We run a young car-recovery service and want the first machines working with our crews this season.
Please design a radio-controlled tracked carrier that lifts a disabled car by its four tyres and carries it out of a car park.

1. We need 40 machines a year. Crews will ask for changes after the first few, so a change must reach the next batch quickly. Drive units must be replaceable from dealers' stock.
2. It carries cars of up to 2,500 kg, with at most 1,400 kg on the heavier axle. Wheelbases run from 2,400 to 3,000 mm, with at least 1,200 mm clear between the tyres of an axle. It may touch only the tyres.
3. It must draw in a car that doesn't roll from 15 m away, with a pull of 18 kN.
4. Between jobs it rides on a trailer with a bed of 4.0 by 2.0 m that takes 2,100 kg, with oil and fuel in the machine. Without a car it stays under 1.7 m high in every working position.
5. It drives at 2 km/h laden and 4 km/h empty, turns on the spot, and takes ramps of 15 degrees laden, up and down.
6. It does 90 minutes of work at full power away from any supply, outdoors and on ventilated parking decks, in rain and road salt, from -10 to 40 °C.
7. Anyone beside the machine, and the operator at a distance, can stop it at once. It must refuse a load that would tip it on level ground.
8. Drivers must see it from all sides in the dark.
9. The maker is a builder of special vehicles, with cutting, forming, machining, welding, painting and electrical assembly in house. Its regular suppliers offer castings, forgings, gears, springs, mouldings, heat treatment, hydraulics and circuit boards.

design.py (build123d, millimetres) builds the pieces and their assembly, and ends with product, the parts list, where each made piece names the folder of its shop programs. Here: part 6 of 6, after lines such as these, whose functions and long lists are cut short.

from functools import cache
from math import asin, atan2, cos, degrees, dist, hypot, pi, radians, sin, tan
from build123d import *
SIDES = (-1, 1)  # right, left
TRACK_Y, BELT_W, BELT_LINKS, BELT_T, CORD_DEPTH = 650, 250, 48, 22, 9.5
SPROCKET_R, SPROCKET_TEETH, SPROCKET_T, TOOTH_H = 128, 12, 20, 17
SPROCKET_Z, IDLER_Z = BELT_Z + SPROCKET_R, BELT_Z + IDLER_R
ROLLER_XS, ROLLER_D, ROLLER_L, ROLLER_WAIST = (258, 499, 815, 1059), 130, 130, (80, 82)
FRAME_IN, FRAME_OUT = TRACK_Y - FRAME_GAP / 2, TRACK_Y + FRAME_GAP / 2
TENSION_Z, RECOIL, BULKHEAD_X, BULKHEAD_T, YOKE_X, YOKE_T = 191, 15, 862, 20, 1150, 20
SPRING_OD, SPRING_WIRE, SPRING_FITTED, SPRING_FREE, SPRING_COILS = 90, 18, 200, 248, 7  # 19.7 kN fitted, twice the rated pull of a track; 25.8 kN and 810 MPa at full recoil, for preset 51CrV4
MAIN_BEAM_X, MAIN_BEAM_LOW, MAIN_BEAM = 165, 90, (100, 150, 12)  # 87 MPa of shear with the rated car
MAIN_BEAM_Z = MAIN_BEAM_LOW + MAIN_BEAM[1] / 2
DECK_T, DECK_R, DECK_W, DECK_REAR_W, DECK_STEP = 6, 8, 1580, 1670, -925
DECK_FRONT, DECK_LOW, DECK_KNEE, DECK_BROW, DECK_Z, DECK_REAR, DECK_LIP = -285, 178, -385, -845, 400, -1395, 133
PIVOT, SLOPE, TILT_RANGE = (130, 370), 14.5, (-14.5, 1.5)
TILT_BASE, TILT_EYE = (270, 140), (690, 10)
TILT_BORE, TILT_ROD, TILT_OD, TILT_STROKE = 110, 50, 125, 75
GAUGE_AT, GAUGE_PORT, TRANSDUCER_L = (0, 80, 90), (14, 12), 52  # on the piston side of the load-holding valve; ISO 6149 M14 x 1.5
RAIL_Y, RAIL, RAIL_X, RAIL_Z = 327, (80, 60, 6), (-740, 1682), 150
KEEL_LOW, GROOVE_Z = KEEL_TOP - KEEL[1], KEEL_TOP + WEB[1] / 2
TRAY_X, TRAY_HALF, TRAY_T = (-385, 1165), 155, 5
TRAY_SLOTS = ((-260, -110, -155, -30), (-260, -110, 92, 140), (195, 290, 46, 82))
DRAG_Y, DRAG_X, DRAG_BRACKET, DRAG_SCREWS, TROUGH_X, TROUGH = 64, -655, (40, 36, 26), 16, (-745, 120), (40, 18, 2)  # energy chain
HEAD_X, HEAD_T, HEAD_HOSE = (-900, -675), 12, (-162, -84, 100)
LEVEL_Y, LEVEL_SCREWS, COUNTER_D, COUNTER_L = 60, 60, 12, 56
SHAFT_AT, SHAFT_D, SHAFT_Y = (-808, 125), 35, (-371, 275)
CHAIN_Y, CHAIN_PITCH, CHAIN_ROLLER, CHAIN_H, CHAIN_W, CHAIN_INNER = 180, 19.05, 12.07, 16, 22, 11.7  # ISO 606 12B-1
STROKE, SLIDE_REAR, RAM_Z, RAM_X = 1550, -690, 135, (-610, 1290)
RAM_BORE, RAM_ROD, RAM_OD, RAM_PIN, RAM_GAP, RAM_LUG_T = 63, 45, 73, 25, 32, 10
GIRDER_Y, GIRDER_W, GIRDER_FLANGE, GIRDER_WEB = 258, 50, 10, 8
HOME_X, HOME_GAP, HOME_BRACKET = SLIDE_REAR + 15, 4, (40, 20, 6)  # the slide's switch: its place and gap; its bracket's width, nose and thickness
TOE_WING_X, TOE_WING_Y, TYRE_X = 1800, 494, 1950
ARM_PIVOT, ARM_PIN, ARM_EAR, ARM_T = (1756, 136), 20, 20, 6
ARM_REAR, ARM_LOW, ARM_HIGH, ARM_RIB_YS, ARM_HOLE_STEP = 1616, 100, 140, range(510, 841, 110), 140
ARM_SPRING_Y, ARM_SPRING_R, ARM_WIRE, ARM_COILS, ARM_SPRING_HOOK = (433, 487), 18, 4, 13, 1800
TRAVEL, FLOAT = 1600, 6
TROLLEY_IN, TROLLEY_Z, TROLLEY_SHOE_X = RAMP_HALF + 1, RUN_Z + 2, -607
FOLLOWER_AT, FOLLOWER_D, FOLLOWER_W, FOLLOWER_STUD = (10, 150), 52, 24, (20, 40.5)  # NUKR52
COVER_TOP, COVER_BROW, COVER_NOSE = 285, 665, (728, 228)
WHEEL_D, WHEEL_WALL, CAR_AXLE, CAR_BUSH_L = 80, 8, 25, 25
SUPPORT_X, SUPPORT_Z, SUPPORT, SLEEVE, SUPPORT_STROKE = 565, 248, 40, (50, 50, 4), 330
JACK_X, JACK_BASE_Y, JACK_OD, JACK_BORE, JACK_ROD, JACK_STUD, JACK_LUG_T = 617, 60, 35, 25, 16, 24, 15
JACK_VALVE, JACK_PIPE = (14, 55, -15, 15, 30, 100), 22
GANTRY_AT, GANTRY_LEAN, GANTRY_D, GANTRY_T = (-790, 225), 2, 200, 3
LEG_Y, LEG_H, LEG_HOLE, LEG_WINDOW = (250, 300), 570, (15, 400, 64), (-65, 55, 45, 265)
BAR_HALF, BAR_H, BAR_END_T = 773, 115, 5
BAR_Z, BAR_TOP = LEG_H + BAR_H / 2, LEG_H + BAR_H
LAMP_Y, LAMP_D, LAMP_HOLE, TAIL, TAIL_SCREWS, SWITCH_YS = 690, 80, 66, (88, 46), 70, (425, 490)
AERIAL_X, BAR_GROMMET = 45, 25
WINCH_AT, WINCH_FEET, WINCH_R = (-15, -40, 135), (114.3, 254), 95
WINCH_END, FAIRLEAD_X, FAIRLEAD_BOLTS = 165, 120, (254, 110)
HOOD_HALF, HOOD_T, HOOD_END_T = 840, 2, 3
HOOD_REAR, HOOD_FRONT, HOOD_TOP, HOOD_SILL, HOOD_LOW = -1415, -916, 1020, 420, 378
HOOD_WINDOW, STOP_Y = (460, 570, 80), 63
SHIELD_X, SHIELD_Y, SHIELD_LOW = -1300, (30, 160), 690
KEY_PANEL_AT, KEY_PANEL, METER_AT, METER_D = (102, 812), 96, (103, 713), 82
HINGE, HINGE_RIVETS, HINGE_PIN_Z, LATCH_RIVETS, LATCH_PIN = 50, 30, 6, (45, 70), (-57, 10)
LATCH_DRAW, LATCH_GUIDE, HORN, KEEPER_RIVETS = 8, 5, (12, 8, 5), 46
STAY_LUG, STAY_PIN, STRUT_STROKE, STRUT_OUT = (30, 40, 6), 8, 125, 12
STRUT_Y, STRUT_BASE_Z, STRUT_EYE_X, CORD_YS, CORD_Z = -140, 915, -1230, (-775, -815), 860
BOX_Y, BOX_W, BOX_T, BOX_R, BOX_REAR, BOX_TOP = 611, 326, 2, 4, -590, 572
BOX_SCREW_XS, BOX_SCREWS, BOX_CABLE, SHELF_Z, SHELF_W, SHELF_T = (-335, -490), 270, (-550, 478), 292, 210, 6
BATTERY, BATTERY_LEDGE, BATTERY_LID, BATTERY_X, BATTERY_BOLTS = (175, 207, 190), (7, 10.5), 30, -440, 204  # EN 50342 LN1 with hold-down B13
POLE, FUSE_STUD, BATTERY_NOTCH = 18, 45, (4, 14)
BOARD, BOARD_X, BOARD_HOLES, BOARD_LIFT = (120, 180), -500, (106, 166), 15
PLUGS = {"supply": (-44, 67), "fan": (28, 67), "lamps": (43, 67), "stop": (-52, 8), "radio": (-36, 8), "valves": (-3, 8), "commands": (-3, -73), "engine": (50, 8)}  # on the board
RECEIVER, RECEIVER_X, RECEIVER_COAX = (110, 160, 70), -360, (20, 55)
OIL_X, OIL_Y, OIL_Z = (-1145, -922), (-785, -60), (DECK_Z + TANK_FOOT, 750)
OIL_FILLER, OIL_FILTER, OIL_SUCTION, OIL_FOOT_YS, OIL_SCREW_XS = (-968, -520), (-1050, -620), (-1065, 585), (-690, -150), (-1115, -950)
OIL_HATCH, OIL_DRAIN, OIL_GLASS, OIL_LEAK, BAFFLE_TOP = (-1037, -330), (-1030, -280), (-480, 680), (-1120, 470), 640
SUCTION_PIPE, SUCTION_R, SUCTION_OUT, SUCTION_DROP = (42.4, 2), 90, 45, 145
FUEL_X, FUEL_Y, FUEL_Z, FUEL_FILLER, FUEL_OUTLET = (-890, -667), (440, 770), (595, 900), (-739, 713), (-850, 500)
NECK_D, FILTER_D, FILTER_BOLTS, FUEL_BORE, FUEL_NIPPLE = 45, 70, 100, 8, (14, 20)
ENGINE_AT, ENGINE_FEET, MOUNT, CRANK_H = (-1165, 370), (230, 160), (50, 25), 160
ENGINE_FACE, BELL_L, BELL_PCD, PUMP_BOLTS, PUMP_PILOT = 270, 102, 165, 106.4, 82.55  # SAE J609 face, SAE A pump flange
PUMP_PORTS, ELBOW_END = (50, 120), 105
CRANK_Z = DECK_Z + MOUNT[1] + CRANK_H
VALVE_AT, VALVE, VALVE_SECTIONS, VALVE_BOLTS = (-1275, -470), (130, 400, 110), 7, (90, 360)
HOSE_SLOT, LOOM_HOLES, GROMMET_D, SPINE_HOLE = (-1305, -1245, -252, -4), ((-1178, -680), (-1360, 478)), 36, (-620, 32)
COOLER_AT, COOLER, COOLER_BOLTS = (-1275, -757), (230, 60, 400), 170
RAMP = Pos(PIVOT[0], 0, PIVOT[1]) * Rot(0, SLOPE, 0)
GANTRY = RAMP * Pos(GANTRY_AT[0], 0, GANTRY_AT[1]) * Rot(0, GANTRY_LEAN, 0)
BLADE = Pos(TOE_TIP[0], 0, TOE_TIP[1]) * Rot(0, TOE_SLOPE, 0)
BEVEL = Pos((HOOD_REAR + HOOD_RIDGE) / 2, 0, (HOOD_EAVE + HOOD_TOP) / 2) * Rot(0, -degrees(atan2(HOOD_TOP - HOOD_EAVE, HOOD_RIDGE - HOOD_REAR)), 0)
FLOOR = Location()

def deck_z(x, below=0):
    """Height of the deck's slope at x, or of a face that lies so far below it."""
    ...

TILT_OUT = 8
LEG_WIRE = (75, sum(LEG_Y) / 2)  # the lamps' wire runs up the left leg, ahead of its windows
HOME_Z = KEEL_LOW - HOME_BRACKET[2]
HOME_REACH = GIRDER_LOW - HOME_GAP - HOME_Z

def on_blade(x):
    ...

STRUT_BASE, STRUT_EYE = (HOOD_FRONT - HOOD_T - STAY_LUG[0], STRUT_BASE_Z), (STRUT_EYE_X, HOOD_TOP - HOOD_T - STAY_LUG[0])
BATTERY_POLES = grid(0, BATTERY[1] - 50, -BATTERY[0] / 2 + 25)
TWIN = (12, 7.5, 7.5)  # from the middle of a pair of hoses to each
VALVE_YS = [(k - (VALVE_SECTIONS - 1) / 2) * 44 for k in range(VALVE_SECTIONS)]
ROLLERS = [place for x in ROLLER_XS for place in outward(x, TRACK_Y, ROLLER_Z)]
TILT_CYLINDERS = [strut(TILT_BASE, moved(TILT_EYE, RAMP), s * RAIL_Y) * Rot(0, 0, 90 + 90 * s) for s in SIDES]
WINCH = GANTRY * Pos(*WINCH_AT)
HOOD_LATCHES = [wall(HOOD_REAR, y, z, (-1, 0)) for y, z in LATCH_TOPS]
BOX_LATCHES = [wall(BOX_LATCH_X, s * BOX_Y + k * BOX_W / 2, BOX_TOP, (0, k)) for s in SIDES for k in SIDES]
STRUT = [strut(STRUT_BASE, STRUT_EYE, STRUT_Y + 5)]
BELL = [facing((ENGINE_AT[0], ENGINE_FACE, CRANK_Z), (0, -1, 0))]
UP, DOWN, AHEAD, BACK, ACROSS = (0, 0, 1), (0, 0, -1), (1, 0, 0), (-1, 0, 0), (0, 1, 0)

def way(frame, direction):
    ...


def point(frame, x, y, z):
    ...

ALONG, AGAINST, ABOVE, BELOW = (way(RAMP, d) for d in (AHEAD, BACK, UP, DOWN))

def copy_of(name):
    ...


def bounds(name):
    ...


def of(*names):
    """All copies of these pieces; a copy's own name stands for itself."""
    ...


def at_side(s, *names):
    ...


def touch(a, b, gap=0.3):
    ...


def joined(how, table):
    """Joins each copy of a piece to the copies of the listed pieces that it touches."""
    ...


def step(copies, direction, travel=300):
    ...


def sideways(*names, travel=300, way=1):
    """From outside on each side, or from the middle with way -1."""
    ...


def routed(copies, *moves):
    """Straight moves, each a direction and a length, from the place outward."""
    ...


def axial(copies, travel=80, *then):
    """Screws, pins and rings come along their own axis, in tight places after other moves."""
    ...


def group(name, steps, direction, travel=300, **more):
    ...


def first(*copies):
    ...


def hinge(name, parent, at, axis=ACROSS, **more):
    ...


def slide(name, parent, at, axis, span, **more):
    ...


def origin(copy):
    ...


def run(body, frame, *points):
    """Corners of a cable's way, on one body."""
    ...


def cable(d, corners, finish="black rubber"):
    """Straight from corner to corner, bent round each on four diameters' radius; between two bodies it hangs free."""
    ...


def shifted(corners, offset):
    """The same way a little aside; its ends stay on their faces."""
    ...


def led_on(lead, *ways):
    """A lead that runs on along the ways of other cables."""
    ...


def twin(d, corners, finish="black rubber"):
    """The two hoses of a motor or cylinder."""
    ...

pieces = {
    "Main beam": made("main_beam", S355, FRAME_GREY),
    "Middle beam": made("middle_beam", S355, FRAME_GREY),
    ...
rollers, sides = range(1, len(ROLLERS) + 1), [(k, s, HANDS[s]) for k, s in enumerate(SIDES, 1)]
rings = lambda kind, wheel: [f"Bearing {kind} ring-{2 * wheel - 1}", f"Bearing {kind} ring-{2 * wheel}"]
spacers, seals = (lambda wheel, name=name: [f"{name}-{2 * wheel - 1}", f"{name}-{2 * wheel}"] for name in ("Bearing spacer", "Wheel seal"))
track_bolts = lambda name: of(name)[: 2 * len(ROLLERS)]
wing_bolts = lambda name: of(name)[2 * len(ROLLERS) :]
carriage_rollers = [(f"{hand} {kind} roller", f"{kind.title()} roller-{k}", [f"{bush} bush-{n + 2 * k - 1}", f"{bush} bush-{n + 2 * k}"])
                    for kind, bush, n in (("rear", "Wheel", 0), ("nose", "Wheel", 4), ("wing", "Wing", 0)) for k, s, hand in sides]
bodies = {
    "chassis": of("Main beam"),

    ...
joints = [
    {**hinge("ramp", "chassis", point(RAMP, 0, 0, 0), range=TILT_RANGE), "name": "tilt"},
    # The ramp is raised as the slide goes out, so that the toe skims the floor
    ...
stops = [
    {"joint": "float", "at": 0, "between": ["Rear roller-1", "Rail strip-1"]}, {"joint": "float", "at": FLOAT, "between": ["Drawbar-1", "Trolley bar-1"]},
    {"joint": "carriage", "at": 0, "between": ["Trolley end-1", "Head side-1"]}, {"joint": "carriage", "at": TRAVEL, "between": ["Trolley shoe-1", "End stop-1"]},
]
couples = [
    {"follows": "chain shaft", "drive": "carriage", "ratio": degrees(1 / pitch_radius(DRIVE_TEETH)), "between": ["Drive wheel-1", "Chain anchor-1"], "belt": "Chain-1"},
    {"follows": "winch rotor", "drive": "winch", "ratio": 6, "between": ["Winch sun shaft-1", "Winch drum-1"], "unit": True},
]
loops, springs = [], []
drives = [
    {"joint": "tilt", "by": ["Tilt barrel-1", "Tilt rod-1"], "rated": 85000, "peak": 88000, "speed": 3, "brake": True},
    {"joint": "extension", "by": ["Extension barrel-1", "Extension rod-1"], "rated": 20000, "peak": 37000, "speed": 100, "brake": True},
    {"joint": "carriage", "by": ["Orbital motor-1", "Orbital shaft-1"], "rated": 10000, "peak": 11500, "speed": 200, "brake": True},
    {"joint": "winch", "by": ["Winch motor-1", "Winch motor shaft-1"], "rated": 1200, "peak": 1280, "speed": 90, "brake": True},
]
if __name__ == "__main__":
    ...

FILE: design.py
    for k, s, hand in sides:
        idler, spring = len(ROLLERS) + k, f"{hand.title()} arm spring-1"
        bodies |= {
            f"{hand} track": at_side(s, "Gearmotor hub", "Track sprocket", "Sprocket screw"),
            f"{hand} yoke": at_side(s, "Yoke plate", "Yoke arm", "Yoke screw", "Idler axle") + rings("inner", idler) + spacers(idler),
            f"{hand} idler": at_side(s, "Idler disc", "Idler hub") + rings("outer", idler) + seals(idler),
            f"{hand} tilt barrel": [f"Tilt barrel-{k}", f"Tilt transducer-{k}"],
            f"{hand} tilt rod": [f"Tilt rod-{k}"],
            f"{hand} return wheel": at_side(s, "Return wheel", "Return bush"),
            f"{hand} wedge roller": [f"Wedge roller-{k}"],
            f"{hand} follower": [f"Follower roller-{k}"],
            f"{hand} support": at_side(s, "Support bar", "Support end", "Support rod", "Jack nut"),
            f"{hand} toe arm": at_side(s, "Arm frame", "Arm floor", "Arm rib"),
        }
        joints += [
            hinge(f"{hand} track", "chassis", origin(f"Track sprocket-{k}")),
            slide(f"{hand} yoke", "chassis", origin(f"Yoke plate-{k}"), AHEAD, (-RECOIL, 0)),
            hinge(f"{hand} idler", f"{hand} yoke", origin(f"Idler hub-{k}")),
            hinge(f"{hand} tilt barrel", "chassis", origin(f"Tilt barrel-{k}"), range=(-20, 5)),
            slide(f"{hand} tilt rod", f"{hand} tilt barrel", origin(f"Tilt barrel-{k}"), way(TILT_CYLINDERS[0], UP), (-TILT_OUT, TILT_STROKE - TILT_OUT)),
            hinge(f"{hand} return wheel", "ramp", origin(f"Return wheel-{k}")),
            slide(f"{hand} support", "carriage", origin(f"Support bar-{k}"), (0, s, 0), (0, SUPPORT_STROKE)),
            hinge(f"{hand} wedge roller", "ramp", origin(f"Wedge roller-{k}")),
            hinge(f"{hand} follower", "carriage", origin(f"Follower roller-{k}")),
            # A sprung flap without a drive: it carries a tyre on its stop, and gives way upward where the ground or a kerb meets it
            hinge(f"{hand} toe arm", "slide", origin(f"Arm pin-{k}"), range=(0, 90)),
        ]
        stops += [
            {"joint": f"{hand} yoke", "at": 0, "between": [f"Yoke plate-{k}", f"Preload washer-{k}"]},
            {"joint": f"{hand} yoke", "at": -RECOIL, "between": [f"Yoke plate-{k}", f"Grease cylinder-{k}"]},
            {"joint": f"{hand} toe arm", "at": 0, "between": [f"Arm rib-{k}", f"Toe wing-{k}"]},
            {"joint": f"{hand} toe arm", "at": 90, "between": [f"Arm rib-{k}", f"Arm stop-{k}"]},
        ]
        loops.append({"between": [f"{hand} tilt rod", "ramp"], "at": point(RAMP, TILT_EYE[0], s * RAIL_Y, TILT_EYE[1]), "axis": ACROSS})
        couples += [
            {"follows": f"{hand} idler", "drive": f"{hand} track", "between": [f"Idler disc-{k}", f"Track sprocket-{k}"], "belt": f"Rubber track-{k}"},
            {"follows": f"{hand} return wheel", "drive": "chain shaft", "between": [f"Return wheel-{k}", f"Drive wheel-{k}"], "belt": f"Chain-{k}"},
        ]
        springs += [
            {"copy": f"Recoil spring-{k}", "from": ["chassis", [YOKE_X - SPRING_FITTED, s * TRACK_Y, TENSION_Z]], "to": [f"{hand} yoke", [YOKE_X, s * TRACK_Y, TENSION_Z]]},
            {"copy": spring, "from": ["slide", [ARM_SPRING_HOOK, s * (ARM_SPRING_Y[1] + 12), ARM_PIVOT[1] - ARM_SPRING_R]], "to": [f"{hand} toe arm", [ARM_PIVOT[0] - 85, s * ARM_SPRING_Y[0], ARM_LOW + 6]]},
        ]
        drives += [
            {"joint": f"{hand} track", "by": [f"Gearmotor-{k}", f"Gearmotor hub-{k}"], "rated": 1350, "peak": 2000, "speed": 510, "brake": True},
            {"joint": f"{hand} support", "by": [f"Support barrel-{k}", f"Support rod-{k}"], "rated": 7500, "peak": 9000, "speed": 80, "brake": True},
        ]

    # Lids and door: each opens once its latches are off, the hood's lid after the door, which carries its latches.
    # Friction holds the lids, the hood's with a gas strut under it; the door is let down by hand onto its cord
    hood_latches = {f"hood latch {k}": LATCH_DRAW for k in range(1, len(HOOD_LATCHES) + 1)}
    for name, sheet, base, leaf, first_hinge, latches, fittings in (
        ("right box lid", "Box lid-1", "Hinge base", "Hinge leaf", 3, {"latch 1": 40, "latch 2": 40}, at_side(-1, "Handle", "Handle screw")),
        ("left box lid", "Box lid-2", "Hinge base", "Hinge leaf", 5, {"latch 3": 40, "latch 4": 40}, at_side(1, "Handle", "Handle screw")),
        ("hood lid", "Hood lid-1", "Lid hinge base", "Lid hinge leaf", 1, hood_latches | {"hood door": 20}, [*of("Latch keeper"), "Stay lug-2", "Shoulder screw-2"]),
        ("hood door", "Hood door-1", "Hinge base", "Hinge leaf", 1, hood_latches, of("Hood latch", "Stay lug-3")),
    ):
        leaves = [f"{leaf}-{first_hinge}", f"{leaf}-{first_hinge + 1}"]
        frame = copy_of(leaves[0]).location
        bodies[name] = [sheet, *leaves, *fittings, *(rivet for rivet in of("Long rivet", "Short rivet") if touch(rivet, sheet))]
        holder = "hand" if "door" in name else [f"{base}-{first_hinge}", leaves[0]]
        joints.append(hinge(name, "chassis", point(frame, 0, 0, HINGE_PIN_Z), way(frame, AHEAD), range=(0, 100), after=latches, holds_by=holder))
    joints += [
        hinge("strut barrel", "chassis", origin("Strut barrel-1"), range=(-5, 95)),
        slide("strut rod", "strut barrel", origin("Strut barrel-1"), way(STRUT[0], UP), (-STRUT_OUT, STRUT_STROKE - STRUT_OUT)),
    ]
    loops.append({"between": ["strut rod", "hood lid"], "at": point(STRUT[0], 0, 0, dist(STRUT_BASE, STRUT_EYE)), "axis": ACROSS})
    stops.append({"joint": "hood door", "at": 0, "between": ["Hood door-1", "Door stop-1"]})
    for k, frame in enumerate(BOX_LATCHES, 1):
        bodies[f"latch {k}"] = [f"Box claw-{k}"]
        joints.append(hinge(f"latch {k}", "chassis", point(frame, 0, *LATCH_PIN), way(frame, AHEAD), range=(0, 40), holds_by=[f"Latch-{k}", f"Box claw-{k}"]))
    for name, frame, latch, claw in zip(hood_latches, HOOD_LATCHES, of("Hood latch"), of("Hood claw")):
        bodies[name] = [claw]
        joints.append(slide(name, "hood door", point(frame, 0, *LATCH_PIN), UP, (0, LATCH_DRAW), holds_by=[latch, claw]))
        stops += [{"joint": name, "at": end, "between": [claw, latch]} for end in (0, LATCH_DRAW)]

    # MAG welds; the motor plates are welded through, and the tanks' seams are tight all round. Screws are class 8.8, set with thread lock
    joins = joined("weld", {
        "Frame inner plate": ["Main beam", "Middle beam", "Front tube", "Motor plate", "Frame roof", "Bulkhead", "Guard post"],
        "Frame outer plate": ["Frame roof", "Frame rear plate", "Lashing eye"], "Bulkhead": ["Frame outer plate", "Frame roof"], "Frame rear plate": ["Frame roof"], "Yoke guide": ["Frame inner plate", "Frame outer plate"],
        "Guard rail": ["Guard post"], "Main beam": ["Pivot cheek", "Spine"], "Belly plate": ["Main beam", "Middle beam", "Frame inner plate"], "Deck": ["Spine", "Skirt"], "Idler disc": ["Idler hub"],
        "Rail web": ["Rail", "Keel"], "Keel": ["Fork pocket", "Ramp sill", "Pivot lug", "Tilt lug", "Switch bracket"], "Pivot boss": ["Pivot lug"], "Mouth block": ["Rail"], "Wedge": ["Rail"],
        "Fork pocket": ["Ram lug", "Hose tray"], "Ramp sill": ["Cradle", "Return cheek", "Cam rail"], "Hose tray": ["Cam rail", "Drag trough"], "Return nose": ["Return cheek"],
        "Head side": ["Rail", "Keel", "Head back", "Head top"], "Bearing pedestal": ["Head back", "Head top"], "Drive wheel": ["Drive hub"],
        "Girder web": ["Girder top", "Girder bottom", "Toe sole", "Toe wall"], "Slide tube": ["Tube cap"], "Tube nose": ["Slide tube", "Toe wall"],
        "Toe sole": ["Girder bottom", "Toe wall", "Toe rib", "Toe cheek", "Toe blade"], "Toe stringer": ["Toe sole", "Toe rib", "Toe blade"],
        "Shoe seat": ["Girder web", "Girder bottom"], "Toe heel": ["Toe sole", "Toe wall", "Girder web", "Clevis lug"],
        "Toe wall": ["Toe ear", "Toe cheek"], "Toe blade": ["Toe cheek", "Toe wall", "Toe wing"], "Toe wing": ["Toe cheek", "Toe ear"], "Arm stop": ["Toe cheek", "Toe ear"], "Clevis shield": ["Clevis lug"],
        "Arm frame": ["Arm floor", "Arm rib"], "Arm rib": ["Arm floor"], "Trolley bar": ["Trolley end"],
        "Drawbar": ["Drawbar rib", "Drawbar floor", "Hitch plate"], "Drawbar floor": ["Drawbar rib"], "Hitch cheek": ["Carriage beam", "Hitch plate", "Drawbar floor", "Drawbar rib"],
        "Carriage beam": ["Hitch plate", "Carriage side", "Rear ear", "Wing root"], "Carriage side": ["Cover ledge", "Support sleeve"], "Support sleeve": ["Nose ear", "Jack lug"], "Nose bar": ["Nose ear"],
        "Wing spar": ["Wing root", "Wing cheek", "Wing ear"], "Wing plate": ["Wing root", "Wing cheek"], "Strap loop": ["Wing cheek"], "Support bar": ["Support end"],
        "Right leg": ["Leg foot", "Light bar"], "Left leg": ["Leg foot", "Light bar"], "Light bar": ["Light bar top", "Light bar end"], "Beacon nut": ["Light bar top"],
        "Oil tank bottom": ["Oil tank top", "Oil tank end", "Oil tank port end", "Oil tank foot", "Oil baffle", "Tank socket"],
        "Oil tank top": ["Oil tank end", "Oil tank port end", "Filter ring", "Hatch ring", "Filler neck"], "Oil tank port end": ["Suction pipe", "Leak nipple"],
        "Fuel tank bottom": ["Fuel tank top", "Fuel tank end", "Fuel nipple"], "Fuel tank top": ["Fuel tank end", "Filler neck"], "Fuel tank foot": ["Fuel tank end"],
        "Fuel tank brace": ["Fuel tank end", "Fuel tank bottom", "Fuel tank foot"], "Door catch": ["Door stop"],
        "Hood shell": ["Hood front", "Right hood end", "Left hood end", "Heat shield", "Door stop"], "Hood front": ["Right hood end", "Left hood end"], "Stay lug": ["Hood front", "Hood lid", "Hood door", "Hood shell"], "Hood foot": ["Right hood end", "Left hood end"],
        "Box back": ["Box end", "Control shelf", "Battery shelf"], "Right box shell": ["Box end", "Control shelf"], "Left box shell": ["Box end", "Battery shelf"],
    }) + joined("press", {
        # The bearings' seats on the axles are k5 and the dowels m6, both drawn at their nominal size
        "Bearing inner ring": ["Roller axle", "Idler axle"], "Bearing outer ring": ["Track roller", "Idler hub"], "Pivot bush": ["Pivot boss"], "Return bush": ["Return wheel"], "Wedge pin": ["Wedge"],
        "Wheel bush": ["Rear roller", "Nose roller"], "Wing bush": ["Wing roller"], "Cross pin": ["Coupling", "Drive hub", "Cross shaft", "Orbital shaft"],
        "Jaw coupling": ["Crankshaft", "Pump shaft"], "Wheel seal": ["Track roller", "Idler hub"],
    }) + joined("snap", {"Work lamp": ["Light bar"]}) + joined("clamp", {"Battery fuse": ["Battery"]})
    # The lamps are bought with their lenses bonded in, and the foam with its adhesive
    joins += joined("glue", {"Work lamp": ["Work lamp lens"], "Marker stalk": ["Marker white lens", "Marker red lens"], "Box seal": ["Box end", "Box back"]})

    def bearings(wheel, axle, hub):
        """One bearing goes onto the axle, the wheel over it, and the other bearing closes it; it is packed with grease and sealed."""
        (a_in, b_in), (a_out, b_out), out = rings("inner", wheel), rings("outer", wheel), Vector(way(copy_of(axle).location, UP))
        return first(axle) + step([a_in, a_out], out, 80) + hub(-out) + step([b_in, b_out], -out, 80) + axial(seals(wheel)) + axial(spacers(wheel))

    def chassis_side(k, s, hand):
        guides, out = at_side(s, "Yoke guide"), (0, s, 0)
        inner = first(f"Frame inner plate-{k}") + step([f"Motor plate-{k}"], BACK) + step(guides[::2], out) + step([f"Bulkhead-{k}"], out) + step([f"Frame roof-{k}"], UP)
        outer = first(f"Frame outer plate-{k}") + step([f"Frame rear plate-{k}"], BACK) + step([f"Lashing eye-{k}"], out) + step(guides[1::2], (0, -s, 0))
        return group(f"{hand} track frame", inner + group(f"{hand} outer frame", outer, out), out)

    def track_unit(k, s, hand):
        out, (near, far), screws = (0, s, 0), at_side(s, "Yoke arm"), at_side(s, "Gearmotor screw")
        idler = bearings(len(ROLLERS) + k, f"Idler axle-{k}", lambda d: group(f"{hand} idler wheel", first(f"Idler hub-{k}") + step([f"Idler disc-{k}"], out), d))
        idler += step([near], (0, -s, 0), 60) + step([far], out, 60)
        # The bolt has caught 26 mm of thread before it meets the spring, and draws the pack to its fitted length
        spring = first(f"Grease cylinder-{k}") + [st for name in ("Recoil spring", "Yoke plate", "Preload washer", "Preload bolt") for st in step([f"{name}-{k}"], AHEAD)]
        yoke = idler + group(f"{hand} spring pack", spring, BACK) + axial(at_side(s, "Yoke screw"), 300)
        return (group(f"{hand} tensioner", yoke, AHEAD, 600) + [{"put": [f"Tensioner bolt-{k}"], "from": BACK, "travel": 40}]
                + step(at_side(s, "Gearmotor", "Gearmotor hub"), out) + axial(screws[:4], 35, (UP if s < 0 else DOWN, 200)) + axial(screws[4:], 35, (DOWN if s < 0 else UP, 200))
                + step([f"Track sprocket-{k}"], out) + axial(at_side(s, "Sprocket screw")))

    def roller(tube, bushes, axle):
        out = Vector(way(copy_of(tube).location, UP))
        return first(tube) + step(bushes[:1], out, 60) + step(bushes[1:], -out, 60) + step([axle], out, 320)

    def pinned(pins, caps, screws, pin_way=(), cap_way=(), length=100):
        nipples = [pin.replace("Pivot pin", name) for pin in pins if "Pivot" in pin for name in ("Grease nipple", "Pin lock screw")]
        return axial(of(*pins), length, *pin_way) + axial(nipples, length, *pin_way) + axial(of(*caps), 28, *cap_way) + axial([f"Pin screw-{k}" for k in screws], 28, *cap_way)

    chassis = (
        first("Main beam-1") + step(of("Pivot cheek"), UP) + step(of("Belly plate"), DOWN) + step(of("Middle beam"), UP)
        + [st for side_ in sides[:1] for st in chassis_side(*side_)] + step(of("Front tube"), UP) + [st for side_ in sides[1:] for st in chassis_side(*side_)]
        + step(of("Guard post"), UP) + step(of("Guard rail"), UP) + step(of("Spine"), BACK) + step(of("Deck"), UP) + sideways("Skirt")
    )
    ramp = (
        first("Fork pocket-1") + step(of("Ram lug"), ABOVE) + step(of("Keel"), ABOVE) + step(["Fork pocket-2", "Ramp sill-1"], BELOW) + step(of("Hose tray"), ABOVE) + step(of("Rail web"), ABOVE) + step(of("Rail"), ABOVE)
        + step(of("Cam rail", "Drag trough"), ABOVE) + step(of("Mouth block"), ALONG, 150) + step(of("Wedge"), ABOVE) + step(of("Pivot lug", "Tilt lug", "Switch bracket"), BELOW) + sideways("Pivot boss", travel=80)
        + step(of("Cradle"), ABOVE) + step(of("Return cheek"), ABOVE) + step(of("Return nose"), ALONG)
        + sideways("Head side") + step(of("Head back"), AGAINST) + step(of("Bearing pedestal"), ABOVE) + step(of("Head top"), ABOVE)
        + sideways("Pivot bush", travel=80) + step(of("Wedge roller"), ABOVE) + sideways("Wedge pin", travel=80)
        + step(of("Rail strip"), ALONG, 2400) + axial(of("Strip screw")) + step(of("Slide pad", "Mouth shim", "Drag bracket-1"), ABOVE) + step(of("Mouth pad"), ABOVE)
        + axial(of("Pad screw", "Mouth screw", "Tray screw"))
        + [st for k, s, hand in sides for st in group(f"{hand} return wheel", first(f"Return wheel-{k}") + step([f"Return bush-{k}"], ACROSS, 50), ABOVE)]
        + pinned(["Return pin"], ["Small pin cap-3", "Small pin cap-4"], (9, 10), [(ABOVE, 200)], [(ABOVE, 200)], 55)
    )
    toe = (
        first("Toe sole-1") + step(of("Toe heel"), UP) + step(of("Toe wall"), UP) + step(of("Toe rib"), UP) + step(of("Toe stringer"), way(BLADE, UP)) + sideways("Toe cheek") + step(of("Toe ear"), UP)
        + step(of("Arm stop"), BACK) + step(of("Clevis lug"), UP) + step(of("Clevis shield"), UP)
        + [st for k, s, hand in sides for st in group(f"{hand} girder", first(f"Girder bottom-{k}") + step(at_side(s, "Girder web"), ABOVE) + step([f"Girder top-{k}"], ABOVE) + step([f"Shoe seat-{k}"], (0, s, 0)), UP)]
        + step(of("Tube nose"), UP) + step(of("Slide tube"), ABOVE) + step(of("Tube cap"), AGAINST, 50) + step(of("Toe blade"), way(BLADE, UP)) + step(of("Toe wing"), UP)
        + sideways("Slide shoe") + axial(of("Slide shoe screw", "Cheek bolt"))
    )
    for k, s, hand in sides:
        frame = first(f"Arm frame-{k}") + step([f"Arm floor-{k}"], DOWN) + step(at_side(s, "Arm rib"), UP)
        toe += group(f"{hand} sleeve", first(f"{hand.title()} arm spring-1") + step([f"Spring sleeve-{k}"], (0, -s, 0), 100), (0, -s, 0), 40)
        toe += group(f"{hand} toe arm", frame, BACK) + step([f"Arm pin-{k}"], (0, s, 0), 500)
    toe += axial(of("Arm washer"), 20) + axial(of("Arm screw"), 25)
    gantry = (
        first("Light bar-1") + sideways("Light bar end") + group("bar top", first("Light bar top-1") + axial(of("Beacon nut")), way(GANTRY, UP))
        + step(of("Right leg", "Left leg"), way(GANTRY, DOWN))
        + step(of("Leg foot"), way(GANTRY, DOWN)) + [st for k, s, hand in sides for st in axial([f"Work lamp-{k}", f"Work lamp lens-{k}"]) + step(at_side(s, "Marker stalk", "Marker white lens", "Marker red lens"), (0, s, 0))]
        + axial(of("Tail lamp", "Beacon", "Aerial", "Lamp switch", "Bar grommet")) + axial(of("Tail screw", "Marker screw"))
    )
    motor = first("Orbital motor-1", "Orbital shaft-1") + step(of("Coupling"), ACROSS) + step(["Cross pin-1"], ABOVE, 80)
    chain_drive = (
        [st for k, s, hand in sides for st in step(at_side(s, "Flange housing", "Flange insert"), BELOW) + group(f"{hand} chain wheel", first(f"Drive hub-{k}") + step([f"Drive wheel-{k}"], (0, s, 0)), BELOW)]
        + axial(of("Flange washer"), 56, (BELOW, 300)) + axial(of("Flange bolt"), 56, (BELOW, 300)) + step(of("Cross shaft"), ACROSS, 800) + axial(of("Collar screw"), 40, (BELOW, 300))
        + step(["Cross pin-3", "Cross pin-4"], BELOW, 150) + axial(of("Motor adapter")) + axial(of("Adapter screw"))
        + group("carriage motor", motor, (0, -1, 0)) + axial(of("Orbital screw")[:1], 36, (AGAINST, 100)) + axial(of("Orbital screw")[1:], 36, (ALONG, 100)) + step(["Cross pin-2"], BELOW, 150)
        + [{"put": [chain], "in_place": "opened"} for chain in of("Chain")] + axial(of("Inclinometer-1", "Link counter", "Slide switch")) + axial(of("Inclinometer screw")[:2])
    )
    carriage = (
        first("Carriage beam-1") + step(of("Hitch cheek"), BELOW) + step(of("Hitch plate", "Rear ear"), AGAINST) + step(of("Drawbar floor"), BELOW) + sideways("Drawbar rib")
        + step(of("Drawbar"), ABOVE) + axial(of("Hitch bolt")) + step(of("Carriage side"), ALONG) + step(of("Support sleeve"), BELOW) + step(of("Cover ledge"), ABOVE)
        + step(of("Nose ear", "Jack lug"), ALONG) + step(of("Nose bar"), ALONG) + sideways("Wing root") + sideways("Wing spar") + step(of("Wing ear"), AGAINST) + sideways("Wing cheek")
        + step(of("Wing plate"), ABOVE) + sideways("Strap loop") + axial(of("Vent screw"))
        + [st for k, s, hand in sides for st in axial(at_side(s, "Follower stud", "Follower roller"), 45, (BELOW, 200))] + axial(of("Follower nut"), 25, (BELOW, 200))
        + [st for name, tube, bushes in carriage_rollers for st in group(
            name, roller(tube, bushes, tube.replace("roller", "axle")) + (sideways(tube.replace("roller", "spacer"), travel=60) if "nose" in name else []), ALONG if "nose" in name else BELOW)]
        + step(of("Wheel shim") + wing_bolts("Axle shim"), BELOW, 100) + axial(wing_bolts("Axle washer"), 20) + axial(wing_bolts("Axle bolt"), 40) + axial(of("Wheel bolt"), 35)
        + [st for k, s, hand in sides for st in routed(at_side(s, "Support barrel", "Support rod"), (ABOVE, 8), ((0, -s, 0), 80), (ABOVE, 200))] + axial(of("Jack bolt"))
        + [st for k, s, hand in sides for st in group(f"{hand} support", first(f"Support bar-{k}") + step([f"Support end-{k}"], (0, s, 0)), (0, s, 0), 600)] + axial(of("Jack nut"))
        + step(of("Carriage cover"), ABOVE) + axial(of("Cover screw"))
    )
    trolley = first("Trolley bar-1") + step(of("Trolley end"), BELOW) + step(of("Chain anchor", "Drag bracket-2"), BELOW) + axial(of("Anchor screw", "Bracket screw"))
    ramp += (
        group("gantry", gantry, way(GANTRY, UP), 400) + axial(of("Leg bolt")) + step(of("Winch frame", "Winch drum", "Winch sun shaft", "Rope presser", "Winch tie plate"), way(GANTRY, AHEAD)) + axial(of("Winch bolt"))
        + axial(of("Winch motor", "Winch motor shaft"), 250) + axial(of("Winch motor screw"), 200)
        + group("toe", toe, ALONG, 2500) + routed(of("Tube plug"), (AGAINST, 70), (BELOW, 300)) + axial(of("Plug washer"), 50, (BELOW, 300)) + axial(of("Plug screw"), 75, (BELOW, 300))
        + step(of("Extension barrel", "Extension rod"), ABOVE) + pinned(["Ram pin"], ["Small pin cap-1", "Small pin cap-2"], (7, 8), [(ABOVE, 200)], [(ABOVE, 200)], 60) + step(of("Saddle"), ABOVE) + axial(of("Saddle screw"))
        + chain_drive + group("trolley", trolley, ABOVE, 100) + step(of("Trolley shoe"), ALONG, 2400) + axial(of("Trolley shoe screw")) + axial(of("End stop")) + axial(of("Stop screw"))
        + group("carriage", carriage, ABOVE, 150) + axial(of("Drawbar bush"), 30) + axial(of("Drawbar screw"), 40) + step(of("Fairlead"), way(GANTRY, AHEAD)) + axial(of("Fairlead bolt"), 120)
    )
    oil_tank = (
        first("Oil tank bottom-1") + step(of("Oil tank foot"), DOWN) + step(of("Oil baffle"), UP) + step(of("Oil tank top"), UP) + step(of("Oil tank end"), (0, -1, 0))
        + group("port end", first("Oil tank port end-1") + step(of("Suction pipe"), (0, -1, 0), 80) + axial(of("Leak nipple")), ACROSS)
        + axial(of("Tank socket", "Hatch ring", "Filter ring", "Filler neck-1")) + axial(of("Return filter", "Hatch cover", "Filler cap-1", "Drain plug", "Sight glass"), 250) + axial(of("Filter screw", "Hatch screw"))
    )
    fuel_tank = (
        first("Fuel tank bottom-1") + step(of("Fuel tank top"), UP) + step(of("Fuel tank brace"), DOWN) + step(["Fuel tank end-1"], (0, -1, 0)) + step(["Fuel tank end-2"], ACROSS) + axial(of("Fuel nipple", "Filler neck-2"))
        + step(of("Fuel tank foot"), DOWN) + axial(["Filler cap-2", "Fuel cock-1"])
    )
    keyed = lambda case, shaft, key: first(*of(case, shaft)) + step(of(key), way(BELL[0], ACROSS), 30)
    engine = (
        keyed("Engine", "Crankshaft", "Engine key") + axial(of("Jaw coupling"), 60) + axial(of("Bell housing"), 150) + axial(of("Pump bolt")[:4])
        + group("pump", keyed("Pump", "Pump shaft", "Pump key"), way(BELL[0], UP), 150) + axial(of("Pump bolt")[4:])
    )
    hood_rivets = lambda name: [copy for copy in of(name) if bounds(copy).center().X < DECK_BROW]
    box_rivets = lambda s, *names: [copy for copy in at_side(s, *names) if bounds(copy).center().X > DECK_BROW]
    hood = (
        first("Hood shell-1") + step(of("Hood front"), AHEAD) + sideways("Right hood end", "Left hood end") + step(of("Hood foot"), DOWN) + step(["Stay lug-1", "Stay lug-4", "Heat shield-1"], DOWN, 700)
        + routed(of("Door stop"), (AHEAD, 60), (DOWN, 700)) + axial(of("Door catch"))
        + group("lid", first("Hood lid-1") + step(["Stay lug-2"], DOWN), UP) + group("door", first("Hood door-1") + step(["Stay lug-3"], AHEAD), BACK)
        + axial(of("Hinge base")[:2] + of("Hinge leaf")[:2] + of("Lid hinge base", "Lid hinge leaf", "Latch keeper", "Key panel", "Hour meter", "Stop button"))
        + routed(of("Meter nut"), (AHEAD, 40), (DOWN, 500)) + routed(of("Button nut"), (way(BEVEL, DOWN), 45), (DOWN, 700))
        + routed(of("Hood latch", "Hood claw"), (UP, LATCH_DRAW), (BACK, 80)) + axial(hood_rivets("Long rivet") + hood_rivets("Short rivet"), 30)
        + step(of("Strut barrel", "Strut rod"), DOWN, 700) + axial(of("Shoulder screw"), 30, (DOWN, 700))
    )
    boxes = []
    for k, s, hand in sides:
        shelf = "Control shelf-1" if s < 0 else "Battery shelf-1"
        boxes += group(f"{hand} box", first(f"{hand.title()} box shell-1") + step([shelf], (0, s, 0)) + step([f"Box end-{2 * k}"], (0, s, 0)) + step([f"Box end-{2 * k - 1}"], (0, -s, 0))
                       + step([f"Box back-{k}"], BACK), UP, 500)
    boxes += (
        axial(of("Box screw"), 30) + axial(of("Box grommet", "Deck grommet"), 15, (UP, 400)) + step(of("Battery", "Receiver", "Board pillar"), UP) + step(of("Driver board"), UP)
        + routed(["Battery clamp-1"], (AHEAD, 8), (UP, 300)) + routed(["Battery clamp-2"], (BACK, 8), (UP, 300))
        + axial(of("Board screw", "Receiver screw", "Battery bolt", "Battery fuse"), 300) + step(of("Box seal"), UP)
        + [st for k, s, hand in sides for st in group(f"{hand} box lid", first(f"Box lid-{k}") + step([f"Handle-{k}"], UP) + axial(at_side(s, "Handle screw")), UP)]
        + axial(of("Hinge base")[2:] + of("Hinge leaf")[2:] + of("Latch", "Box claw"), 20) + axial([copy for s in SIDES for copy in box_rivets(s, "Long rivet", "Short rivet")], 15)
    )
    order = (
        chassis + [st for side_ in sides for st in track_unit(*side_)]
        + [st for k in rollers for st in group(f"track roller {k}", bearings(k, f"Roller axle-{k}", lambda d: step([f"Track roller-{k}"], d, 150)), DOWN, 150)]
        + step(track_bolts("Axle shim"), DOWN, 100) + axial(track_bolts("Axle washer"), 110) + axial(track_bolts("Axle bolt"), 120) + axial(of("Oval cover")) + axial(of("Oval screw"))
        # A track is endless: it is levered on with the idler drawn back
        + [{"put": [belt], "in_place": "opened"} for belt in of("Rubber track")]
        + [st for k, s, hand in sides for st in group(f"{hand} tilt cylinder", first(*at_side(s, "Tilt barrel", "Tilt rod")) + axial([f"Tilt transducer-{k}"], 150), (0.6, 0, 0.8), 400)]
        + pinned(["Pivot pin-3", "Pivot pin-4"], ["Large pin cap-3", "Large pin cap-4"], (3, 4))
        + axial(["Inclinometer-2"]) + axial(of("Inclinometer screw")[2:])
        + boxes + group("ramp", ramp, UP, 700) + pinned(["Pivot pin-1", "Pivot pin-2"], ["Large pin cap-1", "Large pin cap-2"], (1, 2), (), [(BACK, 200), (DOWN, 500)])
        + pinned(["Pivot pin-5", "Pivot pin-6"], ["Large pin cap-5", "Large pin cap-6"], (5, 6), [((1, 0, 0.15), 1500)], [(BELOW, 36), (AGAINST, 900), (DOWN, 600)])
        + step(of("Engine mount"), UP) + group("engine", engine, UP, 700) + axial(of("Mount nut"), 30) + step(of("Valve bank", "Oil cooler"), UP, 700)
        + group("oil tank", oil_tank, UP, 700) + group("fuel tank", fuel_tank, UP, 700) + group("hood", hood, UP, 800) + axial(of("Deck bolt"), 30)
    )

    # Supply and signals
    # 12 V, 200 A: battery 50 Ah -> fuse 200 A on its pole -> isolator and key switch -> starter, and the alternator's 50 A back; battery minus -> earth bolt on the bell housing
    # 12 V, 25 A:  key switch and its fuse of 30 A -> driver board J1, fuse F1 25 A, and J1 back to the earth bolt; the key switch also feeds the hour meter and the starter's solenoid
    #   the stop has two channels, each one break contact of the button, J2, in series with one stop contact of the receiver, J7; either stops the machine:
    #     relay K1, fuse F5 7.5 A, feeds all valve coils: without it the spools centre, the cylinders' check valves shut, and the spring brakes of tracks, carriage and winch set
    #     relay K2, fuse F6 3 A, J8, feeds the ignition, the fuel pump and the fuel cock: without it engine and pumps stand, until the key starts them again
    #   14 valve coils of 1.5 A, four at a time, Q1 to Q14 -> J4 -> the valve bank's plug: tracks, tilt, extension, carriage, supports, winch
    #   cooler fan 7 A, fuse F2, Q15 -> J5;  lamps 2.5 A, fuse F3 -> J6 -> the two switches in the light bar -> each lamp
    #   receiver 0.4 A, fuse F4: supply and stop contacts J7, commands J3;  aerial under the light bar -> its lead -> the receiver
    #     its inputs, 30 mA each: both inclinometers, link counter and slide switch, each on its lead;  both tilt transducers on one lead of four cores, looped through the right one's plug
    #   load limiter, in the receiver: the transducers give the ramp's moment, and over the limit it drops the coils of tilt up, slide out and carriage down; lowering and drawing in stay free
    #     slide in: 38 kN m; with the carriage at the bottom and its supports out, the same reading weighs the axle on it, until the supports go in again
    #     slide out: 25 kN m, and for each kg of that axle, up to 1400, another 18 N m with the carriage at the top, falling evenly to 7 at the bottom
    #     it slows these moves to a tenth from 80 per cent of the limit;  a broken lead reads as slide out, or as overload
    #   slopes: with the slide out and a load on the toe, the chassis's inclinometer blocks any drive or turn that takes the toe more than 3 degrees downhill; the way back stays free;  a broken lead reads as past that limit, so that only reversing stays free
    #   no two of the board's plugs are alike; the board is varnished after test
    # Oil, 200 bar, 2 x 32 L/min: tank -> tandem pump -> valve bank -> a pair of hoses for each axis, which also lift its brake -> cooler -> filter -> tank;  leak oil: right track motor -> left one -> tank
    # The supports' two hoses of 8 run unbroken through the energy chain, whose links hold them on R48, six diameters
    fixed, ramped = (lambda *points: run("chassis", FLOOR, *points)), (lambda *points: run("ramp", RAMP, *points))
    masted = lambda *points: run("ramp", GANTRY, *points)
    (vx, vy), (ex, _), lane_z, tray_z, port_y = VALVE_AT, ENGINE_AT, 108, KEEL_LOW + 23, FRAME_IN - 126
    lane = lambda k: HOSE_SLOT[2] + 24 + 30 * k
    below_deck = lambda y, drop: fixed((DECK_BROW - 15, y, DECK_Z - drop), (DECK_KNEE - 15, y, DECK_LOW - drop))
    riser = lambda y: fixed((-170, y, lane_z), (-170, y, 200), (-150, y, 260))

    def trunk(k):
        """From a section of the valve bank down through the deck, and forward between the spines."""
        port, high = vy + VALVE_YS[-1 - k], DECK_Z + VALVE[2] + 85 + 30 * k
        return fixed((vx, port, DECK_Z + VALVE[2] + 14), (vx, port, high), (vx, lane(k), high), (vx, lane(k), DECK_Z - 70)) + below_deck(lane(k), DECK_LOW - lane_z)

    to_head = lambda y, x: riser(y) + ramped((-165, y, 10), (-175, y, tray_z), (x, y, tray_z))
    track_port = lambda k, s: fixed((0, lane(k), lane_z), (0, lane(k), 280), (0, s * port_y, 280), (0, s * port_y, SPROCKET_Z + 40))
    tilt_valve = lambda k, hand, *points: run(f"{hand} tilt barrel", TILT_CYLINDERS[k], *points)
    drain = lambda x, s: fixed((x, s * port_y, 280), (x, s * port_y, SPROCKET_Z + 40))
    drag_x, drag_low, drag_high = DRAG_X + TRAVEL / 2, KEEL_LOW + TRAY_T + 15.5, TROLLEY_Z - 15
    to_bracket = lambda y: ramped((-130, y - DRAG_Y + lane(5), 0), (100, y, 0), (250, y, 0), (250, y, drag_low), (drag_x + DRAG_BRACKET[0] / 2, y, drag_low))
    to_jack = lambda y: run("trolley", RAMP, (DRAG_X + DRAG_BRACKET[0] / 2, DRAG_Y + y, drag_high), (-590, DRAG_Y + y, drag_high)) + run(
        "carriage", RAMP, (-480, DRAG_Y + y, 205), (-400, DRAG_Y + y, 205), (300, DRAG_Y + y, 205), (480, 125 + y, 202), (JACK_X + 40, 125 + y, 202), (JACK_X + 40, 125 + y, SUPPORT_Z - JACK_VALVE[3]))
    energy_chain = lambda y: cable(DRAG_BRACKET[2], ramped((drag_x - DRAG_BRACKET[0] / 2, y, drag_low), (drag_x - 60, y, drag_low)) + run(
        "trolley", RAMP, (-600, y, drag_low), (DRAG_X - 88, y, drag_low), (DRAG_X - 88, y, drag_high), (DRAG_X - DRAG_BRACKET[0] / 2, y, drag_high)), "black plastic")

    ram_y = -RAM_OD / 2 - 17  # the extension's hoses lie beside its barrel
    fuel_pump = (ex + 175, ENGINE_FACE + 320, CRANK_Z + 10)  # low on the crankcase, away from heads and exhaust
    cables = (
        twin(17, trunk(0) + track_port(0, -1)) + twin(17, trunk(2) + track_port(2, 1))
        + twin(14, trunk(1) + fixed((70, lane(1), lane_z), (70, lane(1), 275), (200, lane(1), 275), (260, lane(1), 275)) + tilt_valve(0, "right", (-100, 80, 90), (-90, 80, 140), (-25, 80, 140)))
        + twin(14, tilt_valve(0, "right", (0, TILT_OD / 2 + 35, 140), (0, 200, 140)) + tilt_valve(1, "left", (0, 200, 140), (0, TILT_OD / 2 + 35, 140)))
        + twin(14, trunk(3) + to_head(lane(3), -965) + ramped((-965, -520, SHAFT_AT[1]), (SHAFT_AT[0] - 60, -520, SHAFT_AT[1])))
        + twin(14, trunk(4) + to_head(lane(4), -945) + masted((-165, lane(4), 200), (-165, -233, 200), (WINCH_AT[0] - 28, -233, 200)))
        + [hose for s in SIDES for hose in led_on(cable(8, shifted(trunk(5) + riser(lane(5)), Vector(TWIN) * s) + to_bracket(DRAG_Y + 6 * s)), energy_chain(DRAG_Y + 6 * s), cable(8, to_jack(6 * s)))]
        + energy_chain(DRAG_Y)
        + [hose for x in (33, 46) for hose in cable(8, run("carriage", RAMP, *((JACK_X + x, s * (JACK_BASE_Y + JACK_VALVE[4]), SUPPORT_Z) for s in SIDES)))]
        + cable(10, fixed((OIL_LEAK[0], OIL_Y[1] + FUEL_NIPPLE[1], OIL_LEAK[1]), (OIL_LEAK[0], 10, OIL_LEAK[1]), (vx, lane(7), OIL_LEAK[1]), (vx, lane(7), DECK_Z - 70)) + below_deck(lane(7), DECK_LOW - lane_z)
                + fixed((-34, lane(7), lane_z), (-34, lane(7), 280)) + drain(-34, 1))
        + cable(10, drain(34, -1)[::-1] + drain(34, 1))
        + twin(14, trunk(6) + riser(lane(6)) + ramped((-165, ram_y, 10), (-175, ram_y, RAM_Z), (RAM_X[0] + 150, ram_y, RAM_Z)))
        + cable(SUCTION_PIPE[0] + 10, fixed(*((OIL_SUCTION[0], y, CRANK_Z) for y in (OIL_Y[1] + SUCTION_OUT, ENGINE_FACE - BELL_L - ELBOW_END))))
        + [hose for x, y, z in zip((-1365, -1325), (ENGINE_FACE - BELL_L - port for port in PUMP_PORTS), (440, 475))
           for hose in cable(17, fixed((ex - 62, y, CRANK_Z), (x, y, CRANK_Z), (x, -130, z), (-1325, -215, z), (-1325, vy + VALVE[1] / 2, z)))]
        + cable(20, fixed((vx, -650, DECK_Z + VALVE[2] - 8), (vx, -650, 558), (vx, COOLER_AT[1] + COOLER[1] / 2, 558)))
        + cable(20, fixed((-1350, COOLER_AT[1], DECK_Z + COOLER[2]), (-1350, COOLER_AT[1], 900), (-1330, OIL_FILTER[1], 900), (-1220, OIL_FILTER[1], 800), (OIL_FILTER[0] - 60, OIL_FILTER[1], 800)))
        + cable(13, fixed((*FUEL_OUTLET, FUEL_Z[0] - 68), (*FUEL_OUTLET, 470), (-930, fuel_pump[1], 470), (-930, *fuel_pump[1:]), fuel_pump))
        + cable(6, run("ramp", WINCH, (-28, -WINCH_END - 25, 34), (-120, -WINCH_END - 25, 34), (-120, -60, 45), (-120, 60, 15), (-120, WINCH_END + 70, 0), (-60, WINCH_END + 70, 0)), "brass")  # it lifts the winch's brake
        + cable(8, run("ramp", WINCH, (20, 0, 59), (FAIRLEAD_X - 10, 0, 8), (FAIRLEAD_X + 45, 0, 0)), "#5cc0b0 paint")
    )
    (bx, by), (rear, left), plug_z, key = BOX_CABLE, LOOM_HOLES, SHELF_Z + BOARD_LIFT + 12, (HOOD_REAR + 20, *KEY_PANEL_AT)
    box_exit = lambda s: fixed((bx + 14, s * by, deck_z(bx) + 30), (bx - 18, s * by, deck_z(bx) - 36))
    over_plug = lambda name, z: (BOARD_X + PLUGS[name][0], PLUGS[name][1] - BOX_Y, z)
    socket = (RECEIVER_X - 25, -BOX_Y)
    from_receiver = fixed((*socket, SHELF_Z + RECEIVER[2] + 20), (*socket, 425))
    from_board = lambda name: fixed(over_plug(name, plug_z - 10), over_plug(name, plug_z + 50), (bx + 20, -by, plug_z + 50)) + box_exit(-1)
    to_hood = lambda s, hole: fixed((DECK_BROW - 15, s * by, DECK_Z - 35), (*hole, DECK_Z - 35))
    along_tank = lambda z: fixed((*rear, z), (OIL_X[0] - 6, -600, z), (OIL_X[0] - 6, 5, z))  # clear of the hatch
    spine_z = deck_z(SPINE_HOLE[0], SPINE_HOLE[1] + DECK_T)
    loom_y = sum(TRAY_SLOTS[1][2:]) / 2
    to_ramp = fixed((SPINE_HOLE[0], -by, spine_z), (SPINE_HOLE[0], loom_y, spine_z + 8), (DECK_KNEE - 15, loom_y, lane_z)) + riser(loom_y) + ramped((-165, loom_y, 10), (-175, loom_y, tray_z))
    up_the_leg = ramped((-714, loom_y, tray_z), (-714, 150, SHAFT_AT[1]), (-714, LEG_WIRE[1], SHAFT_AT[1])) + masted((*LEG_WIRE, -30), (*LEG_WIRE, LEG_H + 40))
    into_key = lambda y, z, x: fixed((x, key[1] + y, SHIELD_LOW - 40), (x, key[1] + y, key[2] + z), (HOOD_REAR + 35, key[1] + y, key[2] + z))  # from below, behind the heat shield
    coax = (RECEIVER_X + RECEIVER_COAX[0], RECEIVER_COAX[1] - BOX_Y)
    loom = lambda d, dx, dy, corners, finish="black rubber": cable(d, shifted(corners, Vector(dx, dy, 0)), finish)
    terminals = [(BATTERY_X + x + FUSE_STUD * (k == 0), BOX_Y + y) for k, (x, y) in enumerate(BATTERY_POLES)]
    pole = lambda k: fixed((*terminals[k], SHELF_Z + BATTERY[2] + POLE), (terminals[k][0] - 15, terminals[k][1], 540), (bx + 20, by, 540))
    earth = (ex - BELL_PCD / 8**0.5 - 8, ENGINE_FACE - 16, CRANK_Z - BELL_PCD / 8**0.5)
    gauge = lambda k, s, hand: tilt_valve(k - 1, hand, (0, GAUGE_AT[1], GAUGE_AT[2] - TRANSDUCER_L), (0, GAUGE_AT[1], 0), (60 * s, GAUGE_AT[1], 0))
    gauge_y, over_beam = GAUGE_AT[1] - RAIL_Y - 15, MAIN_BEAM_LOW + MAIN_BEAM[1] + 20
    level_x = MAIN_BEAM_X - MAIN_BEAM[0] / 2 - 12  # the plug of the chassis's inclinometer
    to_gauge = fixed((SPINE_HOLE[0], -by, spine_z), (SPINE_HOLE[0], gauge_y, spine_z), (DECK_KNEE - 15, gauge_y, lane_z), (70, gauge_y, lane_z), (70, gauge_y, over_beam), (200, gauge_y, over_beam), (250, gauge_y, over_beam))
    switch = (-GANTRY_D / 2 + 35, SWITCH_YS[0], BAR_Z)
    cables += (
        loom(11, 5, 0, from_board("valves") + to_hood(-1, rear) + fixed((*rear, DECK_Z + 50), (vx + 50, rear[1], DECK_Z + 50)))
        + loom(6, -4, -7, from_board("fan") + to_hood(-1, rear) + fixed((*rear, 640), (-1200, -677, 670), (COOLER_AT[0] + 40, -677, 670)))
        + loom(7, -6, 3, from_board("supply") + to_hood(-1, rear) + along_tank(740) + fixed((key[0], 5, key[2]), (key[0], key[1] - 22, key[2])), "red rubber")
        + loom(7, 0, 0, from_board("supply") + to_hood(-1, rear) + along_tank(720) + fixed((key[0], 5, 700), (key[0], 150, earth[2]), (ex - 120, 200, earth[2]), earth))
        + loom(6, 0, 9, from_board("stop") + to_hood(-1, rear) + along_tank(760) + run("chassis", BEVEL, (0, -5, -70), (0, STOP_Y - 9, -70), (0, STOP_Y - 9, -35)))
        + loom(6, 8, -7, from_board("engine") + to_hood(-1, rear) + fixed((*rear, 660), (OIL_X[0] - 22, -600, 645), (OIL_X[0] - 22, 5, 645), (ex - 100, 180, 645), (ex - 165, 300, CRANK_Z), (ex - 125, 300, CRANK_Z)))
        + cable(5, fixed((fuel_pump[0], fuel_pump[1] - 14, fuel_pump[2] + 12), (-955, fuel_pump[1] - 14, fuel_pump[2] + 12), (-955, FUEL_OUTLET[1], FUEL_Z[0] - 34), (FUEL_OUTLET[0] - 50, FUEL_OUTLET[1], FUEL_Z[0] - 34)))
        + [wire for name in ("radio", "commands") for wire in cable(8, from_receiver + fixed(over_plug(name, 425), over_plug(name, plug_z - 10)))]
        + cable(10, shifted(pole(0) + box_exit(1) + to_hood(1, left) + fixed((*left, 570)), Vector(0, -6, 0)) + fixed((left[0], 250, 570)) + into_key(10, 10, -1325), "red rubber")
        + cable(10, shifted(pole(1) + box_exit(1) + to_hood(1, left) + fixed((*left, earth[2])), Vector(0, 6, 0)) + fixed((left[0], earth[1], earth[2]), earth))
        + cable(10, into_key(-10, -4, -1338)[::-1] + fixed((-1390, 250, 610), (-1390, ENGINE_FACE + 425, CRANK_Z - 50), *((ex + 150, ENGINE_FACE + y, CRANK_Z - 50) for y in (425, 270))), "red rubber")
        + cable(5, into_key(10, -10, -1358)[::-1] + fixed((-1358, 230, CRANK_Z + 40), (-1345, 320, CRANK_Z + 20), (ex - 113, 320, CRANK_Z + 20)))
        + cable(5, fixed((key[0], key[1], key[2] - 22), (key[0], key[1], METER_AT[1] + 28)))
        + loom(8, -3, 0, from_board("lamps") + to_ramp + up_the_leg + masted((0, switch[1], BAR_Z), switch))
        + loom(5, 5, 0, fixed((coax[0] - 5, coax[1], SHELF_Z + RECEIVER[2] + 15), (coax[0] - 5, coax[1], 440), (bx + 20, -by, 440)) + box_exit(-1) + to_ramp + up_the_leg + masted((AERIAL_X - 5, 0, LEG_H + 40), (AERIAL_X - 5, 0, LEG_H + 12)))
        + loom(5, 0, -8, from_receiver + fixed((bx + 20, -by, 425)) + box_exit(-1) + to_ramp + ramped((HEAD_X[0] - 12, loom_y, tray_z), (HEAD_X[0] - 12, LEVEL_Y + 8, tray_z + 12), (HEAD_X[0] - 12, LEVEL_Y + 8, RAIL_Z - 34)))
        + loom(5, 0, 8, from_receiver + fixed((bx + 20, -by, 425)) + box_exit(-1) + to_ramp + ramped((HEAD_X[0] - 55, loom_y, tray_z), (HEAD_X[0] - 55, CHAIN_Y - 8, SHAFT_AT[1]), (HEAD_X[0] - 25, CHAIN_Y - 8, SHAFT_AT[1])))
        + cable(5, shifted(from_receiver + fixed((bx + 20, -by, 425)) + box_exit(-1) + to_ramp, Vector(-8, -6, 0))
                + ramped((HOME_X, loom_y - 6, tray_z), (HOME_X, loom_y - 6, -35), (HOME_X, GIRDER_Y, -35), (HOME_X, GIRDER_Y, HOME_Z + HOME_REACH - COUNTER_L)))
        + cable(5, shifted(from_receiver + fixed((bx + 20, -by, 425)) + box_exit(-1) + to_gauge, Vector(8, 6, 0)) + gauge(*sides[0])[::-1])
        + cable(5, gauge(*sides[0]) + gauge(*sides[1])[::-1])
        + cable(5, shifted(from_receiver + fixed((bx + 20, -by, 425)) + box_exit(-1) + fixed((SPINE_HOLE[0], -by, spine_z), (SPINE_HOLE[0], LEVEL_Y, spine_z)), Vector(8, -6, 6))
                + fixed((DECK_KNEE - 15, LEVEL_Y, lane_z), (level_x, LEVEL_Y, lane_z), (level_x, LEVEL_Y, MAIN_BEAM_Z - 34)))
        + cable(5, masted(switch, (-35, switch[1], BAR_Z), (-35, SWITCH_YS[1], BAR_Z), (switch[0], SWITCH_YS[1], BAR_Z)))
        + cable(5, masted(switch, (-40, switch[1], BAR_Z), (-40, 300, LEG_H + 25), (0, 24, LEG_H + 25), (0, 24, BAR_TOP)))
    )
    cord_end = lambda body, y: run(body, FLOOR, (HOOD_REAR + HOOD_T + STAY_LUG[0], y - 3, CORD_Z - 11), (HOOD_REAR + 12, y - 3, CORD_Z - 60), (HOOD_REAR + 12, y - 3, CORD_Z - 290))
    cables += cable(3, cord_end("hood door", CORD_YS[0]) + cord_end("chassis", CORD_YS[1])[::-1], "steel")  # the door's cord
    for s in SIDES:
        for x, tail in ((-25, [(-25, s * LAMP_Y, BAR_Z), (-GANTRY_D / 2 + 12, s * LAMP_Y, BAR_Z)]), (-12, [(0, s * (BAR_HALF - 40), BAR_Z), (0, s * BAR_HALF, BAR_Z)]),
                        (20, [(20, s * LAMP_Y, BAR_Z), (GANTRY_D / 2 - 35, s * LAMP_Y, BAR_Z)])):
            along_floor = [(x, 300, LEG_H + 25), (x, -300, LEG_H + 25)] * (s < 0)
            cables += cable(5, masted((switch[0], SWITCH_YS[1], BAR_Z), (x, SWITCH_YS[1], BAR_Z), *along_floor, *tail))

    belt_r = SPROCKET_R + CORD_DEPTH
    tracks = lambda turn: {"left track": turn, "right track": turn, "roll": radians(turn) * belt_r, **{f"roller {k}": turn * belt_r / (ROLLER_D / 2) for k in rollers}}
    carriage = lambda travel: {"carriage": travel, **{f"{hand} {name}": degrees(2 * travel / d) for _, _, hand in sides for name, d in (("rear roller", WHEEL_D), ("follower", FOLLOWER_D))}}
    product = {
        "name": "Tracked car carrier",
        "yearly": 40,
        "pieces": pieces,
        "bodies": bodies,
        "joins": joins,
        "joints": joints,
        "stops": stops,
        "loops": loops,
        "couples": couples,
        "followers": [{"joint": "float", "between": ["Follower roller-1", "Cam rail-1"], "toward": -1}],
        "springs": springs,
        "drives": drives,
        "rolls": {"along": AHEAD, "wheels": []},
        # The two axles of one car: with the slide out, the one on the carriage balances the one on the toe, and the load limiter sees to it
        "tools": [{"on": "Support sleeve-1", "at": point(RAMP, SUPPORT_X - 190, 0, COVER_TOP), "payload_kg": 1400}, {"on": "Toe blade-1", "at": point(BLADE, on_blade(TYRE_X), 0, 0), "payload_kg": 1100}],
        "cables": cables,
        "order": order,
        "show": [
            {"move": {"crankshaft": 720, **tracks(200), **carriage(TRAVEL)}, "seconds": 1.4},
            {"move": {"left support": SUPPORT_STROKE, "right support": SUPPORT_STROKE}, "seconds": 0.5},
            {"move": {**carriage(0), "winch": -360}, "seconds": 1.3},
            {"move": {"extension": STROKE, "tilt": -6}, "seconds": 1.2},
            {"move": {"tilt": TILT_RANGE[0]}, "seconds": 0.7},
            {"move": tracks(-200), "seconds": 1},
        ],
        "spec": {"grams": 1850000, "size": [3520, 1800, None], "volts": 12, "flows": [
            {"of": "oil", "bar": 0, "in": [*OIL_FILLER, OIL_Z[1] + 10], "out": [OIL_SUCTION[0], OIL_Y[1] + SUCTION_OUT - 10, OIL_SUCTION[1]], "bore": 35},
            {"of": "oil", "bar": 0, "in": [OIL_LEAK[0], OIL_Y[1] + 15, OIL_LEAK[1]], "out": [OIL_SUCTION[0], OIL_Y[1] + SUCTION_OUT - 10, OIL_SUCTION[1]], "bore": 6},
            {"of": "petrol", "bar": 0, "in": [*FUEL_FILLER, FUEL_Z[1] + 10], "out": [*FUEL_OUTLET, FUEL_Z[0] - 15], "bore": 6},
        ]},
    }
